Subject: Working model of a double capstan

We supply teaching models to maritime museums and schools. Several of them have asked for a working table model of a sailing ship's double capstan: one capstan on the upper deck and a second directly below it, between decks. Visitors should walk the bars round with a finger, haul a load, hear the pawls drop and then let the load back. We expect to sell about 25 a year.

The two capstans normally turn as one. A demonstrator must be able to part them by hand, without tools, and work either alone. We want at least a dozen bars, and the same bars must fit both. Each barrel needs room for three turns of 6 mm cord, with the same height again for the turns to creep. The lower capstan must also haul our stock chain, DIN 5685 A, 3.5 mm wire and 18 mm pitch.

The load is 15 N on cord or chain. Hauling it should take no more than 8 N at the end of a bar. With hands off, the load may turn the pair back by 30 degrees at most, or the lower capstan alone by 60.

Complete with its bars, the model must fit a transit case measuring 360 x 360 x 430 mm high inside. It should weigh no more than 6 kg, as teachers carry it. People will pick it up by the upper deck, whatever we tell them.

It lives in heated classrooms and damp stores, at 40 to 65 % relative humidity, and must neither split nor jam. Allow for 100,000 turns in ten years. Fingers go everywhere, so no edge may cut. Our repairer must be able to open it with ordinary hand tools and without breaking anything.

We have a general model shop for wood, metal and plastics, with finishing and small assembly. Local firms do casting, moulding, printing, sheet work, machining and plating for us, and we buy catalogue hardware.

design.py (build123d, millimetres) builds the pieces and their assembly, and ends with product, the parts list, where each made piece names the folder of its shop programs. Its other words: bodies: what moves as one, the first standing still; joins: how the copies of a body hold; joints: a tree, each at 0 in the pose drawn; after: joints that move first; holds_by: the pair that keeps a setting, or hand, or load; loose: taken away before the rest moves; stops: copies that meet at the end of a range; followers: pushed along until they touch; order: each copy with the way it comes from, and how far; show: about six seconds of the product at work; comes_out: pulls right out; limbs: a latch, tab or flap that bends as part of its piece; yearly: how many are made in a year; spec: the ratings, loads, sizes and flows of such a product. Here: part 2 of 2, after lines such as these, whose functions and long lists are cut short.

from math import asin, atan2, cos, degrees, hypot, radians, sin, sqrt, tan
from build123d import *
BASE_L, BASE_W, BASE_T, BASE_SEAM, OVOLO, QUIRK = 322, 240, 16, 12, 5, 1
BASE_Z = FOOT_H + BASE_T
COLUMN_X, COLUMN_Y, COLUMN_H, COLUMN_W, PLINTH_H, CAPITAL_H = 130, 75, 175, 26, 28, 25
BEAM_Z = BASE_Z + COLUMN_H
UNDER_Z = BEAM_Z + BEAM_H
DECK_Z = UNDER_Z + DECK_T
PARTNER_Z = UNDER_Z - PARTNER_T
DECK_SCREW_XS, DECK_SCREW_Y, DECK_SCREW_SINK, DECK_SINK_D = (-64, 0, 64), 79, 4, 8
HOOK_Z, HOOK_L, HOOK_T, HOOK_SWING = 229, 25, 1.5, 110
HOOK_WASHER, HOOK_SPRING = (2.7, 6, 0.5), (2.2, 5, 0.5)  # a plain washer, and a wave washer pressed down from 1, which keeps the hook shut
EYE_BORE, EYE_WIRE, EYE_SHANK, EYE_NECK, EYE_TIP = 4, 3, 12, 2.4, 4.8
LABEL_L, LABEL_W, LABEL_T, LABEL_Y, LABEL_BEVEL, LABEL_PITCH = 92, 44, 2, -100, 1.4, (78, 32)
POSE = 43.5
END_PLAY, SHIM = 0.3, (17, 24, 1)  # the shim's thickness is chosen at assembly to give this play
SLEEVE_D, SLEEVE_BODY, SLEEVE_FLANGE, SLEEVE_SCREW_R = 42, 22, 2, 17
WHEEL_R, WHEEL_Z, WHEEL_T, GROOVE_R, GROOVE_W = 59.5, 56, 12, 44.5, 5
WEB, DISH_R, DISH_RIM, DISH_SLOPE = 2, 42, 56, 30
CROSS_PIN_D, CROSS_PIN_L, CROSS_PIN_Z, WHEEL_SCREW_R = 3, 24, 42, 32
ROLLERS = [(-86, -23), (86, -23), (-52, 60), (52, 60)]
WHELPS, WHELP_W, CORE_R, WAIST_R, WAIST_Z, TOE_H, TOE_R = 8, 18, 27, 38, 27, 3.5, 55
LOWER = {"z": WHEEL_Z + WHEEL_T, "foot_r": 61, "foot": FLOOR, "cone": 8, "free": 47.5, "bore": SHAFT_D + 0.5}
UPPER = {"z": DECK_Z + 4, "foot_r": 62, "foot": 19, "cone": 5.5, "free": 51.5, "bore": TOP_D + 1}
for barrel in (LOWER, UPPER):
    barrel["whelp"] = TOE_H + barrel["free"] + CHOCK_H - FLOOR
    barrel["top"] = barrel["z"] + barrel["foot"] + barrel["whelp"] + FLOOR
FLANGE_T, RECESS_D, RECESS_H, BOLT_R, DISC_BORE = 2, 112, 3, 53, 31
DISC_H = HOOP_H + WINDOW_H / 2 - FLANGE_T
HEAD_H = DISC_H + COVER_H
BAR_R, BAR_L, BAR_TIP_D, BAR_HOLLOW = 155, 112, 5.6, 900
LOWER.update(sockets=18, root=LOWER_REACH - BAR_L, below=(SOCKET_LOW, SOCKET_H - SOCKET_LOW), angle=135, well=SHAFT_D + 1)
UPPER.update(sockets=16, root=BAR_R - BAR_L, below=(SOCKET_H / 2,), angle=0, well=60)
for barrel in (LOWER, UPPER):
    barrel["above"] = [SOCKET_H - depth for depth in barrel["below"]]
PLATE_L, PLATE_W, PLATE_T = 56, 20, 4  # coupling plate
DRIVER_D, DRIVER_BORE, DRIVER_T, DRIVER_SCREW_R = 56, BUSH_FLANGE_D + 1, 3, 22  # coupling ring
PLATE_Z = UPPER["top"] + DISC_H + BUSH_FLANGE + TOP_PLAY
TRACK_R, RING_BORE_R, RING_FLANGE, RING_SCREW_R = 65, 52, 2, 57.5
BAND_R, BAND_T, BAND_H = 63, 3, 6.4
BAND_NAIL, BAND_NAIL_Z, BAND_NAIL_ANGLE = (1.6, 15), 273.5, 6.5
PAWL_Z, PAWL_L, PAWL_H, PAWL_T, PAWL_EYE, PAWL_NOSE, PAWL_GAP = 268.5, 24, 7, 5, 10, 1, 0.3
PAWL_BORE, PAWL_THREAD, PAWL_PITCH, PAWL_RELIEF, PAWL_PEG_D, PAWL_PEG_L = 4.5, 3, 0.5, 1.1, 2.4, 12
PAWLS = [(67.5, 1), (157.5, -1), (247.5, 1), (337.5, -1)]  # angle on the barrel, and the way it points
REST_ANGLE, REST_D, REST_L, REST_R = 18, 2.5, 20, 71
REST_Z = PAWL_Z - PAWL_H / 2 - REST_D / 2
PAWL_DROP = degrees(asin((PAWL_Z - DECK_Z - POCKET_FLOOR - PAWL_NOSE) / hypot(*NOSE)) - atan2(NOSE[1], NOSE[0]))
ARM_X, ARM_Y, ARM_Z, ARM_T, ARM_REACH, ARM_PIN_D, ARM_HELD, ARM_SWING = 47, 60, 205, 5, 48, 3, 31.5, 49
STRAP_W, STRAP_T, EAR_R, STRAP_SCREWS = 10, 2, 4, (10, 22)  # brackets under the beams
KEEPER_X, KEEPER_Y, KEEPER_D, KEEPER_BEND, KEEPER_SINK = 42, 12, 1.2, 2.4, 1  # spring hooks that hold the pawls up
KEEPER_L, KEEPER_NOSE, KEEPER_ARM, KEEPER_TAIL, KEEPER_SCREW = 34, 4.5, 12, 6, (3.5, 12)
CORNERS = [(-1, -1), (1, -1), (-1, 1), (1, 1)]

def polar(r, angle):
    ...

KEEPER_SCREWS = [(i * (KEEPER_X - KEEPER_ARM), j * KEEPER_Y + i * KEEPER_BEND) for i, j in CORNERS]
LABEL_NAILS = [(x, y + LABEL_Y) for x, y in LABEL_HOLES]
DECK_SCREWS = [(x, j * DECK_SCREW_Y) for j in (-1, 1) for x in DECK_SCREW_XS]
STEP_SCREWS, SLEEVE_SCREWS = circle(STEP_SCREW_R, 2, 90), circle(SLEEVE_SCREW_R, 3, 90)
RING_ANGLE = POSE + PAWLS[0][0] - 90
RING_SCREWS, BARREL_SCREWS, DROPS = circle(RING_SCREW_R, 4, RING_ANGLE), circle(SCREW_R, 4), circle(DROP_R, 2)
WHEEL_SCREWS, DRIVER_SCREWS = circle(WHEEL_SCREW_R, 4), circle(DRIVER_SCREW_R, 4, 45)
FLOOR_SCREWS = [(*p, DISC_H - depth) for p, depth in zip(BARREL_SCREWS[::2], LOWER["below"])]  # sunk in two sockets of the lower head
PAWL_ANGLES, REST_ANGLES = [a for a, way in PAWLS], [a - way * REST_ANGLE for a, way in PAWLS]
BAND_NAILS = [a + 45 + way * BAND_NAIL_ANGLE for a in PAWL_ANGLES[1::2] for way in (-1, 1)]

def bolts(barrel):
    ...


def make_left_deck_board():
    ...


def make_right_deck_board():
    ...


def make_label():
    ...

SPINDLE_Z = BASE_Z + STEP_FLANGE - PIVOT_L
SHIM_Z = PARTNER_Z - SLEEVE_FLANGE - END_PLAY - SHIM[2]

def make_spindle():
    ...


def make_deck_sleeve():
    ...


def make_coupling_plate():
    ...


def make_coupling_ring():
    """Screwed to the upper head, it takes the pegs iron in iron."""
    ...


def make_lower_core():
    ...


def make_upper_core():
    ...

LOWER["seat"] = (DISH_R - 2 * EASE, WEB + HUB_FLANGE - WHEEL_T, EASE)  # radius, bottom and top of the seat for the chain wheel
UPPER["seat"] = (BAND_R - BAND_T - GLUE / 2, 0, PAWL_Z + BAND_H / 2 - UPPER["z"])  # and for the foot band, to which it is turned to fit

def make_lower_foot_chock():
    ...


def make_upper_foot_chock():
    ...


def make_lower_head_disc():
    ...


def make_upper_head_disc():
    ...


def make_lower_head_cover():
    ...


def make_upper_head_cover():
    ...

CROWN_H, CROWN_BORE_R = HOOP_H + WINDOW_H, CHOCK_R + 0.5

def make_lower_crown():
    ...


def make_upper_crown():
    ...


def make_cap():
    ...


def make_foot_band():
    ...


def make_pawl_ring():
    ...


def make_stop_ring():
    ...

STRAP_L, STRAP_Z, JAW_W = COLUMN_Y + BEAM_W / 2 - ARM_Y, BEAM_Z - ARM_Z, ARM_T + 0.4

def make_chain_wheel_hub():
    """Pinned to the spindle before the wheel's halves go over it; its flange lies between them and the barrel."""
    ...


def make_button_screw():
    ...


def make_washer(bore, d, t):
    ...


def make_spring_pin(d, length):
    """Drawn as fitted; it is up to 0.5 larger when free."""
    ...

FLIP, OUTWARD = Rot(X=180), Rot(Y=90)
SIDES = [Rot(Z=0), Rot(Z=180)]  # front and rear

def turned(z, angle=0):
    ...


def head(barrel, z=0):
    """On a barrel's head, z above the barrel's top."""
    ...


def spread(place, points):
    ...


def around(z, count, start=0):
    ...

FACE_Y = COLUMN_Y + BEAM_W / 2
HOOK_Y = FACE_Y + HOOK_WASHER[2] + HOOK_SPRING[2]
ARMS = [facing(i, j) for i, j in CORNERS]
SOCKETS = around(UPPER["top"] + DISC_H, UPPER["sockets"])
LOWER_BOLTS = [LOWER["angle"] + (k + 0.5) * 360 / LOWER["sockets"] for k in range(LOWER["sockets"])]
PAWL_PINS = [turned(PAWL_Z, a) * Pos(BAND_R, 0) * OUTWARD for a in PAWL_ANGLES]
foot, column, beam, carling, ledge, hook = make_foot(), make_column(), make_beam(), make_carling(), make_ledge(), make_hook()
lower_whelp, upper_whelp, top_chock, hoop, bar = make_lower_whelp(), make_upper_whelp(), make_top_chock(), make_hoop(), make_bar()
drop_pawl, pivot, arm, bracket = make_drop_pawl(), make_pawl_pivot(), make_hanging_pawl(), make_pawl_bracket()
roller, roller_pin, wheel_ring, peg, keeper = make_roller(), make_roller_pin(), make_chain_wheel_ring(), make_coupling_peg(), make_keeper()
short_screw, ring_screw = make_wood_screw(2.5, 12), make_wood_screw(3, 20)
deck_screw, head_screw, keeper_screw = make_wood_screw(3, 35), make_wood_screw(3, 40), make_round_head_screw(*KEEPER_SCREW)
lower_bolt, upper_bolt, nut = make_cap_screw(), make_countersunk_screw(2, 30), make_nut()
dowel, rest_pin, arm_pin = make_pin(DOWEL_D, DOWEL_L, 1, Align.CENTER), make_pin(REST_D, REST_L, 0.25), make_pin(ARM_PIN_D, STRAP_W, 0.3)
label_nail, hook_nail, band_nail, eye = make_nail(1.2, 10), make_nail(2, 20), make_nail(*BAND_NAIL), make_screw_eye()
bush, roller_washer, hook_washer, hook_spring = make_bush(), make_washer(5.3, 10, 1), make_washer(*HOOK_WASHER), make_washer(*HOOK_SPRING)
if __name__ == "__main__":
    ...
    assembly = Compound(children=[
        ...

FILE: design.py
        Pos(0, 0, UNDER_Z) * make_left_deck_board(),  # Left deck board-1
        Pos(0, 0, UNDER_Z) * make_right_deck_board(),  # Right deck board-1
        *[Pos(x, y, BEAM_Z + DECK_SCREW_SINK) * FLIP * deck_screw for x, y in DECK_SCREWS],  # Deck screw
        Pos(0, 0, PARTNER_Z - SLEEVE_FLANGE) * make_deck_sleeve(),  # Deck sleeve-1

        *[Pos(x, y, PARTNER_Z - SLEEVE_FLANGE) * FLIP * short_screw for x, y in SLEEVE_SCREWS],  # Short screw
        Pos(0, 0, DECK_Z) * Rot(Z=RING_ANGLE) * make_pawl_ring(),  # Pawl ring-1
        *[Pos(x, y, DECK_Z + RING_FLANGE) * ring_screw for x, y in RING_SCREWS],  # Ring screw
        Pos(0, LABEL_Y, DECK_Z) * make_label(),  # Label-1
        *[Pos(x, y, DECK_Z + LABEL_T) * label_nail for x, y in LABEL_NAILS],  # Label nail
        *[Pos(i * COLUMN_X, j * FACE_Y, HOOK_Z) * Rot(X=-90 * j) * hook_washer for i, j in CORNERS],  # Hook washer
        *[Pos(i * COLUMN_X, j * (FACE_Y + HOOK_WASHER[2]), HOOK_Z) * Rot(X=-90 * j) * hook_spring for i, j in CORNERS],  # Hook spring
        *[Pos(i * COLUMN_X, j * (HOOK_Y + HOOK_T / 2), HOOK_Z) * SIDES[i > 0] * Rot(X=90) * Pos(0, 0, -HOOK_T / 2) * hook for i, j in CORNERS],  # Hook
        *[Pos(i * COLUMN_X, j * (HOOK_Y + HOOK_T), HOOK_Z) * Rot(X=-90 * j) * hook_nail for i, j in CORNERS],  # Hook nail
        *[place * bracket for place in ARMS],  # Pawl bracket
        *[place * Pos(0, -d, STRAP_Z) * FLIP * short_screw for place in ARMS for d in STRAP_SCREWS],  # Short screw
        *[place * Plane.YZ.location * arm for place in ARMS],  # Hanging pawl
        *[place * Pos(-STRAP_W / 2, 0) * OUTWARD * arm_pin for place in ARMS],  # Hinge pin
        *[Pos(i * KEEPER_X, j * KEEPER_Y, PARTNER_Z + KEEPER_SINK) * SIDES[i < 0] * keeper for i, j in CORNERS],  # Keeper
        *[Pos(x, y, PARTNER_Z + KEEPER_SINK - KEEPER_D) * FLIP * keeper_screw for x, y in KEEPER_SCREWS],  # Keeper screw
        turned(SPINDLE_Z) * make_spindle(),  # Spindle-1
        turned(SHIM_Z) * make_washer(*SHIM),  # Shim-1
        turned(WHEEL_Z) * make_chain_wheel_hub(),  # Chain wheel hub-1
        *[turned(WHEEL_Z) * Rot(X=a) * wheel_ring for a in (180, 0)],  # Chain wheel ring
        turned(CROSS_PIN_Z) * Pos(CROSS_PIN_L / 2, 0) * OUTWARD * make_spring_pin(CROSS_PIN_D, CROSS_PIN_L),  # Cross pin-1
        *[place * FLIP * ring_screw for place in spread(turned(WHEEL_Z - WEB), WHEEL_SCREWS)],  # Ring screw
        turned(LOWER["z"]) * make_lower_foot_chock(),  # Lower foot chock-1
        turned(UPPER["z"]) * make_upper_foot_chock(),  # Upper foot chock-1
        turned(LOWER["z"]) * make_lower_core(),  # Lower core-1
        turned(UPPER["z"]) * make_upper_core(),  # Upper core-1
        *[place * lower_whelp for place in around(LOWER["z"] + LOWER["foot"], WHELPS, 180 / WHELPS)],  # Lower whelp
        *[place * upper_whelp for place in around(UPPER["z"] + UPPER["foot"], WHELPS, 180 / WHELPS)],  # Upper whelp
        *[head(b) * FLIP * top_chock for b in (LOWER, UPPER)],  # Top chock
        head(LOWER, -FLANGE_T) * make_lower_crown(),  # Lower crown-1
        head(UPPER, -FLANGE_T) * make_upper_crown(),  # Upper crown-1
        head(LOWER) * make_lower_head_disc(),  # Lower head disc-1
        head(UPPER) * make_upper_head_disc(),  # Upper head disc-1
        *[head(b, CROWN_H - FLANGE_T) * hoop for b in (LOWER, UPPER)],  # Hoop
        head(LOWER, DISC_H) * make_lower_head_cover(),  # Lower head cover-1
        head(UPPER, DISC_H) * make_upper_head_cover(),  # Upper head cover-1

        *[place * ring_screw for place in spread(head(LOWER), FLOOR_SCREWS)],  # Ring screw
        *[place * head_screw for place in spread(head(UPPER, HEAD_H - RECESS_H), BARREL_SCREWS)],  # Head screw
        head(LOWER, HEAD_H - RECESS_H) * make_stop_ring(),  # Stop ring-1
        *[turned(LOWER["top"] - FLANGE_T, a) * Pos(BOLT_R, 0) * FLIP * lower_bolt for a in LOWER_BOLTS],  # Lower bolt
        *[place * upper_bolt for place in spread(turned(UPPER["top"] + HEAD_H - RECESS_H), bolts(UPPER))],  # Upper bolt
        *[place * Pos(BOLT_R, 0) * FLIP * nut for place in around(UPPER["top"] - FLANGE_T, UPPER["sockets"], 180 / UPPER["sockets"])],  # Nut
        turned(UPPER["z"]) * FLIP * bush,  # Bush-1
        turned(UPPER["top"] + DISC_H) * bush,  # Bush-2
        turned(PAWL_Z) * make_foot_band(),  # Foot band-1
        *[place * pivot for place in PAWL_PINS],  # Pawl pivot
        *[place * Pos(0, 0, PAWL_GAP) * Rot(Z=way * (90 - PAWL_DROP)) * drop_pawl for place, (a, way) in zip(PAWL_PINS, PAWLS)],  # Drop pawl
        *[turned(REST_Z, a) * Pos(REST_R - REST_L, 0) * OUTWARD * rest_pin for a in REST_ANGLES],  # Rest pin

        *[turned(BAND_NAIL_Z, a) * Pos(UPPER["foot_r"], 0) * OUTWARD * band_nail for a in BAND_NAILS],  # Band nail
        head(UPPER, DISC_H) * make_coupling_ring(),  # Coupling ring-1
        *[place * short_screw for place in spread(head(UPPER, DISC_H + DRIVER_T), DRIVER_SCREWS)],  # Short screw
        turned(PLATE_Z) * make_coupling_plate(),  # Coupling plate-1
        turned(PLATE_Z + PLATE_T) * make_washer(6.4, 18, 1.6),  # End washer-1
        turned(PLATE_Z + PLATE_T + 1.6) * make_button_screw(),  # End screw-1
        *[place * peg for place in spread(turned(PLATE_Z + PLATE_T), DROPS)],  # Coupling peg
        turned(UPPER["top"] + HEAD_H) * make_cap(),  # Cap-1
        *[place * Pos(UPPER["root"], 0) * OUTWARD * bar for place in SOCKETS],  # Bar
    ])


# ---- Product

def copies(name, last, first=1):
    return [f"{name}-{k}" for k in range(first, last + 1)]


def one(*names):
    return [f"{name}-1" for name in names]


def made(material, finish, *names, **more):
    return {name: {"folder": name.lower().replace(" ", "_"), "material": material, "finish": finish, **more} for name in names}


def put(what, way=None, travel=30):
    return {"put": [what] if isinstance(what, str) else what, **({"from": list(way), "travel": travel} if way else {})}


def hinge(name, on, at, axis, **more):
    return {"name": name, "type": "hinge", "on": on, "moves": name, "at": list(at), "axis": list(axis), **more}


def wood_thread(d, pitch, length, neck=0):
    return [{"male": True, "d": d, "pitch": -pitch, "from": [0, 0, -length], "to": [0, 0, -neck]}]


def outward(angle, length=1):
    return (*polar(length, POSE + angle), 0)


ABOVE, BELOW, IRON, BRONZE = (0, 0, 1), (0, 0, -1), "blackened steel", "#54452f darkened brass"
THROW = 180 + PAWL_DROP
PAWLS_OFF = {"drop pawl 1": THROW, "drop pawl 3": THROW}
KEEPER_ROOT = KEEPER_BEND + KEEPER_D  # the leg springs from below its bend
KEEPER_LEG = [[-KEEPER_D, -KEEPER_D, -KEEPER_L - 2 * KEEPER_NOSE], [2 * KEEPER_NOSE, KEEPER_D, -KEEPER_ROOT]]
ARMS_UP = {"hanging pawl 1": ARM_HELD, "hanging pawl 4": ARM_HELD}


def barrel_steps(name, k):
    return [put(f"{name} foot chock-1"), put(f"{name} core-1", ABOVE), put(copies(f"{name} whelp", WHELPS), ABOVE, 80), put(f"Top chock-{k}", ABOVE, 40)]


def head_steps(name, k):
    return [put(f"{name} crown-1"), put(f"Hoop-{k}", ABOVE), put(f"{name} head disc-1", ABOVE)]


product = {
    "name": "Two-deck capstan model",
    "yearly": 25,
    "pieces": {
        **made("mahogany", "#9a4d1a varnished mahogany", "Left base board", "Right base board", "Left deck board", "Right deck board", "Foot", "Cap"),
        **made("cherry", "#9a4d1a stained cherry", "Lower head cover"),
        **made("cherry", "#c66c1a varnished cherry", "Column", "Beam", "Carling", "Ledge", "Partner", "Stripper block", "Lower whelp", "Upper whelp",
               "Lower foot chock", "Upper foot chock", "Top chock", "Lower head disc", "Upper head disc", "Upper head cover"),
        **made("walnut", "#2c1c14 stained walnut", "Lower core", "Upper core"),
        **made("maple", "#e2a02c varnished maple", "Bar"),
        **made("free-cutting steel 11SMnPb30", IRON, "Spindle", "Coupling peg", "Roller pin", "Pawl bracket", "Chain wheel hub"),
        **made("acetal POM-C", "#1c1c1e black acetal", "Roller"),
        **made("mild steel S235", IRON, "Lower crown", "Upper crown", "Hoop", "Stop ring", "Drop pawl", "Hanging pawl",
               "Coupling plate", "Coupling ring", "Hook", "Stripper iron"),
        **made("brass C360", BRONZE, "Chain wheel ring", "Pawl ring"),
        **made("brass C360", "brass", "Step", "Deck sleeve"),
        **made("brass C260", "brass", "Label"),
        **made("spring steel", "oiled spring steel", "Keeper", flexible=True),
        **made("free-cutting steel 11SMnPb30", IRON, "Pawl pivot",
               threads=[{"male": True, "d": PAWL_THREAD, "pitch": PAWL_PITCH, "from": [0, 0, -BAND_T], "to": [0, 0, -PAWL_RELIEF]}]),
        **made("mild steel S235", IRON, "Foot band",
               threads=[{"male": False, "d": PAWL_THREAD, "pitch": PAWL_PITCH, "from": [*polar(BAND_R, a), 0], "to": [*polar(BAND_R - BAND_T, a), 0]}
                        for a in PAWL_ANGLES]),
        **{name: {"bought": size, "finish": IRON} for name, size in {
            "Short screw": "WOOD 2.5x12", "Ring screw": "WOOD 3x20", "Deck screw": "WOOD 3x35",
            "Head screw": "WOOD 3x40", "Block screw": "WOOD 3x35", "Lower bolt": "ISO4762 M2x30", "Upper bolt": "ISO10642 M2x30",
            "Nut": "ISO4032 M2", "End screw": "ISO7380 M6x12", "Roller washer": "ISO7089 M5", "Hook washer": "ISO7089 M2.5",
            "Hook spring": "DIN137 M2", "Rest pin": "ISO2338 2.5x20", "Hinge pin": "ISO2338 3x10"}.items()},
        "Dowel": {"bought": "wood dowel 6 x 30, beech, fluted", "material": "beech", "finish": "beech", "grams": 0.6},  # drawn smooth
        "Label nail": {"bought": "brass nail 1.2 x 10, round head 2.4", "material": "brass", "finish": BRONZE, "grams": 0.1},
        "Hook nail": {"bought": "brass nail 2 x 20, round head 4", "material": "brass", "finish": BRONZE, "grams": 0.6},
        "Band nail": {"bought": "brass nail 1.6 x 15, round head 3.2", "material": "brass", "finish": BRONZE, "grams": 0.3},
        "Cross pin": {"bought": "slotted spring pin ISO 8752 3 x 24, heavy duty, 6.32 kN", "material": "spring steel", "finish": IRON, "grams": 0.8},
        "End washer": {"bought": "large washer ISO7093 M6, 18 x 1.6", "material": "mild steel", "finish": IRON, "grams": 2.8},
        "Shim": {"bought": "shim ring 17 x 24 x 1, steel, DIN 988", "material": "steel", "finish": "steel", "grams": 1.8},
        "Bush": {"bought": "flanged sintered bush 14 x 20 x 14, flange 26 x 3", "material": "sintered bronze", "finish": "bronze", "grams": 19},
        "Screw eye": {"bought": "screw eye 3 x 12, eye 4, wood thread", "material": "steel", "finish": IRON, "grams": 1.7,
                      "threads": wood_thread(EYE_WIRE, 1.4, EYE_SHANK - EYE_TIP / 2, EYE_NECK)},
        "Keeper screw": {"bought": "round head wood screw DIN 96 3.5 x 12, slotted", "material": "steel", "finish": IRON, "grams": 1,
                         "threads": wood_thread(KEEPER_SCREW[0], 1.6, KEEPER_SCREW[1])},
    },
    "bodies": {
        "frame": [],
        "heave": one("Spindle", "Shim", "Chain wheel hub", "Cross pin", "Lower foot chock", "Lower core", "Top chock", "Lower crown",
                     "Lower head disc", "Hoop", "Lower head cover", "Stop ring", "Coupling plate", "End washer", "End screw")
        + copies("Chain wheel ring", 2) + copies("Ring screw", 10, 5) + copies("Lower whelp", WHELPS) + copies("Lower bolt", LOWER["sockets"]),
        "upper capstan": one("Upper foot chock", "Upper core", "Upper crown", "Upper head disc", "Upper head cover", "Foot band", "Coupling ring")
        + ["Top chock-2", "Hoop-2"] + copies("Upper whelp", WHELPS) + copies("Head screw", 4) + copies("Bush", 2) + copies("Short screw", 17, 14)
        + [c for name in ("Upper bolt", "Nut") for c in copies(name, UPPER["sockets"])]
        + copies("Pawl pivot", 4) + copies("Rest pin", 4) + copies("Band nail", 4),
        "cap": ["Cap-1"],
        **{f"bar {k}": [f"Bar-{k}"] for k in range(1, UPPER["sockets"] + 1)},
        **{f"peg {k}": [f"Coupling peg-{k}"] for k in (1, 2)},
        **{f"{name.lower()} {k}": [f"{name}-{k}"] for name in ("Drop pawl", "Hanging pawl", "Hook", "Roller") for k in (1, 2, 3, 4)},
    },
    "joins": [
        ["Left base board-1", "Right base board-1", "glue"], ["Left deck board-1", "Right deck board-1", "glue"],
        *[[c, f"{side} base board-1", "glue"] for c in copies("Dowel", 4) for side in ("Left", "Right")],
        *[[f"{name}-{k}", f"{'Left' if k % 2 else 'Right'} base board-1", "glue"] for name in ("Foot", "Column", "Roller pin") for k in (1, 2, 3, 4)],
        *[[c, b, "glue"] for c in copies("Carling", 2) for b in copies("Beam", 2)],
        *[[f"Ledge-{k + 1}", f"Carling-{k // 3 + 1}", "glue"] for k in range(6)],
        ["Partner-1", "Left deck board-1", "glue"], ["Partner-1", "Right deck board-1", "glue"],
        *[[f"Beam-{k // 2 + 1}", f"Column-{k + 1}", "rests"] for k in range(4)],  # dry spigots locate the deck and the hooks hold it down
        *[[f"Hinge pin-{k}", f"Pawl bracket-{k}", "press"] for k in (1, 2, 3, 4)],
        *[[c, chock, "glue"] for k, name in ((1, "Lower"), (2, "Upper")) for chock in (f"{name} foot chock-1", f"Top chock-{k}")
          for c in copies(f"{name} whelp", WHELPS) + [f"{name} core-1"]],
        ["End screw-1", "Spindle-1", "glue"],  # thread-locking compound
        ["Cross pin-1", "Spindle-1", "press"], ["Cross pin-1", "Chain wheel hub-1", "press"],
        *[[c, "Upper core-1", "glue"] for c in copies("Bush", 2)],  # epoxy, on the degreased outside
        *[[c, "Upper foot chock-1", "glue"] for c in copies("Rest pin", 4)],
        ["Hoop-1", "Lower crown-1", "weld"], ["Hoop-2", "Upper crown-1", "weld"],  # TIG on the top of each post, dressed flush
        ["Lower head disc-1", "Top chock-1", "glue"],
        ["Lower head cover-1", "Lower head disc-1", "glue"],  # with the grain in line, and two bars in the sockets to match their halves
    ],
    "joints": [
        # It runs the other way as well, with drop pawls 2 and 4 and hanging pawls 2 and 3 thrown off instead
        hinge("heave", "frame", (0, 0, BASE_Z), ABOVE, after={**PAWLS_OFF, **ARMS_UP}),
        hinge("upper capstan", "heave", (0, 0, UPPER["z"]), ABOVE, after={**PAWLS_OFF, "cap": 40, "peg 1": 25, "peg 2": 25}),
        {"name": "cap", "type": "slide", "on": "upper capstan", "moves": "cap", "at": [0, 0, UPPER["top"] + HEAD_H], "axis": ABOVE,
         "range": [0, 40], "loose": True},
        *[{"name": f"peg {k}", "type": "slide", "on": "heave", "moves": f"peg {k}", "at": list(place.position), "axis": ABOVE, "range": [0, 25],
           "loose": True, "after": {"cap": 40}} for k, place in enumerate(spread(turned(PLATE_Z), DROPS), 1)],
        *[{"name": f"bar {k}", "type": "slide", "on": "upper capstan", "moves": f"bar {k}", "at": list((place * Pos(UPPER["root"], 0)).position),
           "axis": list(Plane(place).x_dir), "range": [0, 25], "comes_out": True, "holds_by": [f"Bar-{k}", "Upper head disc-1"]}
          for k, place in enumerate(SOCKETS, 1)],
        *[hinge(f"drop pawl {k}", "upper capstan", place.position, Vector(outward(a)) * way, range=[0, THROW])
          for k, (place, (a, way)) in enumerate(zip(PAWL_PINS, PAWLS), 1)],
        # A hanging pawl falls on the stop ring; lifted past its keeper's nose, it stays up until it is pressed down again
        *[hinge(f"hanging pawl {k}", "frame", place.position, (-j, 0, 0), range=[0, ARM_SWING], holds_by=[f"keeper {k}", f"Hanging pawl-{k}"])
          for k, (place, (i, j)) in enumerate(zip(ARMS, CORNERS), 1)],
        *[hinge(f"hook {k}", "frame", (i * COLUMN_X, j * HOOK_Y, HOOK_Z), (0, -i, 0), range=[0, HOOK_SWING], holds_by=[f"Hook spring-{k}", f"Hook-{k}"])
          for k, (i, j) in enumerate(CORNERS, 1)],
        *[hinge(f"roller {k}", "frame", (x, y, BASE_Z), ABOVE) for k, (x, y) in enumerate(ROLLERS, 1)],
    ],
    "stops": [{"joint": f"drop pawl {k}", "at": THROW, "between": [f"Drop pawl-{k}", f"Rest pin-{k}"]} for k in (1, 2, 3, 4)],
    # The other four pawls follow in the same way when the capstan runs the other way
    "followers": [*[{"joint": f"drop pawl {k}", "between": [f"Drop pawl-{k}", "Pawl ring-1"], "toward": -1} for k in (2, 4)],
                  *[{"joint": f"hanging pawl {k}", "between": [f"Hanging pawl-{k}", "Stop ring-1"], "toward": -1} for k in (2, 3)],
                  *[{"joint": f"keeper {k}", "between": [f"keeper {k}", f"Hanging pawl-{k}"], "toward": -1} for k in (1, 2, 3, 4)]],
    "limbs": [{"name": f"keeper {k}", "of": f"Keeper-{k}", "box": KEEPER_LEG, "at": [i * KEEPER_X, j * KEEPER_Y, PARTNER_Z + KEEPER_SINK - KEEPER_ROOT],
               "axis": [0, i, 0], "range": [0, 4]} for k, (i, j) in enumerate(CORNERS, 1)],
    "order": [
        put("Left base board-1"), put(copies("Dowel", 4), (1, 0, 0)), put("Right base board-1", (1, 0, 0)),
        put(copies("Foot", 4), BELOW), put(copies("Column", 4), ABOVE),
        put(copies("Screw eye", 2), (0, -1, 0)), put(copies("Screw eye", 4, 3), (0, 1, 0)),
        put("Step-1", ABOVE), put(copies("Short screw", 2), ABOVE),
        *[put(copies(name, 4), ABOVE, 40) for name in ("Roller washer", "Roller", "Roller pin")],
        {"group": "lower head", "steps": head_steps("Lower", 1)},
        {"group": "lower capstan", "steps": [
            *barrel_steps("Lower", 1), put("@lower head", ABOVE), put(copies("Ring screw", 10, 9), ABOVE),
            put("Lower head cover-1", ABOVE), put("Stop ring-1", ABOVE),
            *[{**put(f"Lower bolt-{k}"), "path": [(0, 0, -32), outward(a, 40)]} for k, a in enumerate(LOWER_BOLTS, 1)],
            put("Spindle-1", ABOVE, 160), put("Chain wheel hub-1", BELOW, 40), put("Cross pin-1", outward(0), 80),
            put("Chain wheel ring-1", BELOW, 50), put("Chain wheel ring-2", BELOW, 40), put(copies("Ring screw", 8, 5), BELOW, 40)]},
        put("@lower capstan", ABOVE, 200), put("Shim-1", ABOVE, 160),
        {"group": "stripper", "steps": [put("Stripper block-1"), put("Stripper iron-1", ABOVE)]},
        put("@stripper", (0, -1, 0), 80), put(copies("Block screw", 2), ABOVE, 40),
        {"group": "deck", "steps": [
            put("Beam-1"), put(copies("Carling", 2), ABOVE), put("Beam-2", (0, 1, 0)), put("Partner-1", ABOVE), put(copies("Ledge", 6), ABOVE),
            put("Left deck board-1", ABOVE), put("Right deck board-1", ABOVE), put(copies("Deck screw", 6), BELOW, 45),
            put("Deck sleeve-1", BELOW, 50), put(copies("Short screw", 5, 3), BELOW), put("Pawl ring-1", ABOVE), put(copies("Ring screw", 4), ABOVE),
            put("Label-1", ABOVE), put(copies("Label nail", 4), ABOVE), put(copies("Keeper", 4), BELOW), put(copies("Keeper screw", 4), BELOW),
            put(copies("Pawl bracket", 4), BELOW), put(copies("Short screw", 13, 6), BELOW), put(copies("Hanging pawl", 4), BELOW),
            put(["Hinge pin-1", "Hinge pin-3"], (-1, 0, 0), 15), put(["Hinge pin-2", "Hinge pin-4"], (1, 0, 0), 15)]},
        put("@deck", ABOVE, 210),  # its hanging pawls ride on their keepers until it is down
        *[put(copies(name, last, last - 1), (0, j, 0)) for name in ("Hook washer", "Hook spring") for last, j in ((2, -1), (4, 1))],
        put(["Hook-1", "Hook-3"], (-1, 0, 0)), put(["Hook-2", "Hook-4"], (1, 0, 0)),
        put(copies("Hook nail", 2), (0, -1, 0)), put(copies("Hook nail", 4, 3), (0, 1, 0)),
        {"group": "upper head", "steps": [
            *head_steps("Upper", 2), put("Coupling ring-1", ABOVE), put(copies("Short screw", 17, 14), ABOVE), put("Upper head cover-1", ABOVE),
            put(copies("Upper bolt", UPPER["sockets"]), ABOVE, 40), put(copies("Nut", UPPER["sockets"]), BELOW)]},
        {"group": "upper capstan", "steps": [
            *barrel_steps("Upper", 2), put("@upper head", ABOVE), put(copies("Head screw", 4), ABOVE, 50),
            put("Bush-1", BELOW), put("Bush-2", ABOVE), put("Foot band-1", BELOW),
            *[put(f"Rest pin-{k}", outward(a)) for k, a in enumerate(REST_ANGLES, 1)],
            *[put(f"Band nail-{k}", outward(a)) for k, a in enumerate(BAND_NAILS, 1)],
            *[put(f"{name}-{k}", outward(a)) for k, a in enumerate(PAWL_ANGLES, 1) for name in ("Drop pawl", "Pawl pivot")]]},
        put("@upper capstan", ABOVE, 130),
        put("Coupling plate-1", ABOVE), put("End washer-1", ABOVE), put("End screw-1", ABOVE), put(copies("Coupling peg", 2), ABOVE), put("Cap-1", ABOVE),
        *[put(f"Bar-{k + 1}", outward(360 * k / UPPER["sockets"])) for k in range(UPPER["sockets"])],
    ],
    "show": [{"move": {**PAWLS_OFF, **ARMS_UP}, "seconds": 1.5}, {"move": {"heave": 360}, "seconds": 4.5, "steady": True}],
    "spec": {"size": [BASE_L, 2 * BAR_R, 385], "loads": [{"joint": "heave", "newton_metres": 1}]},
}
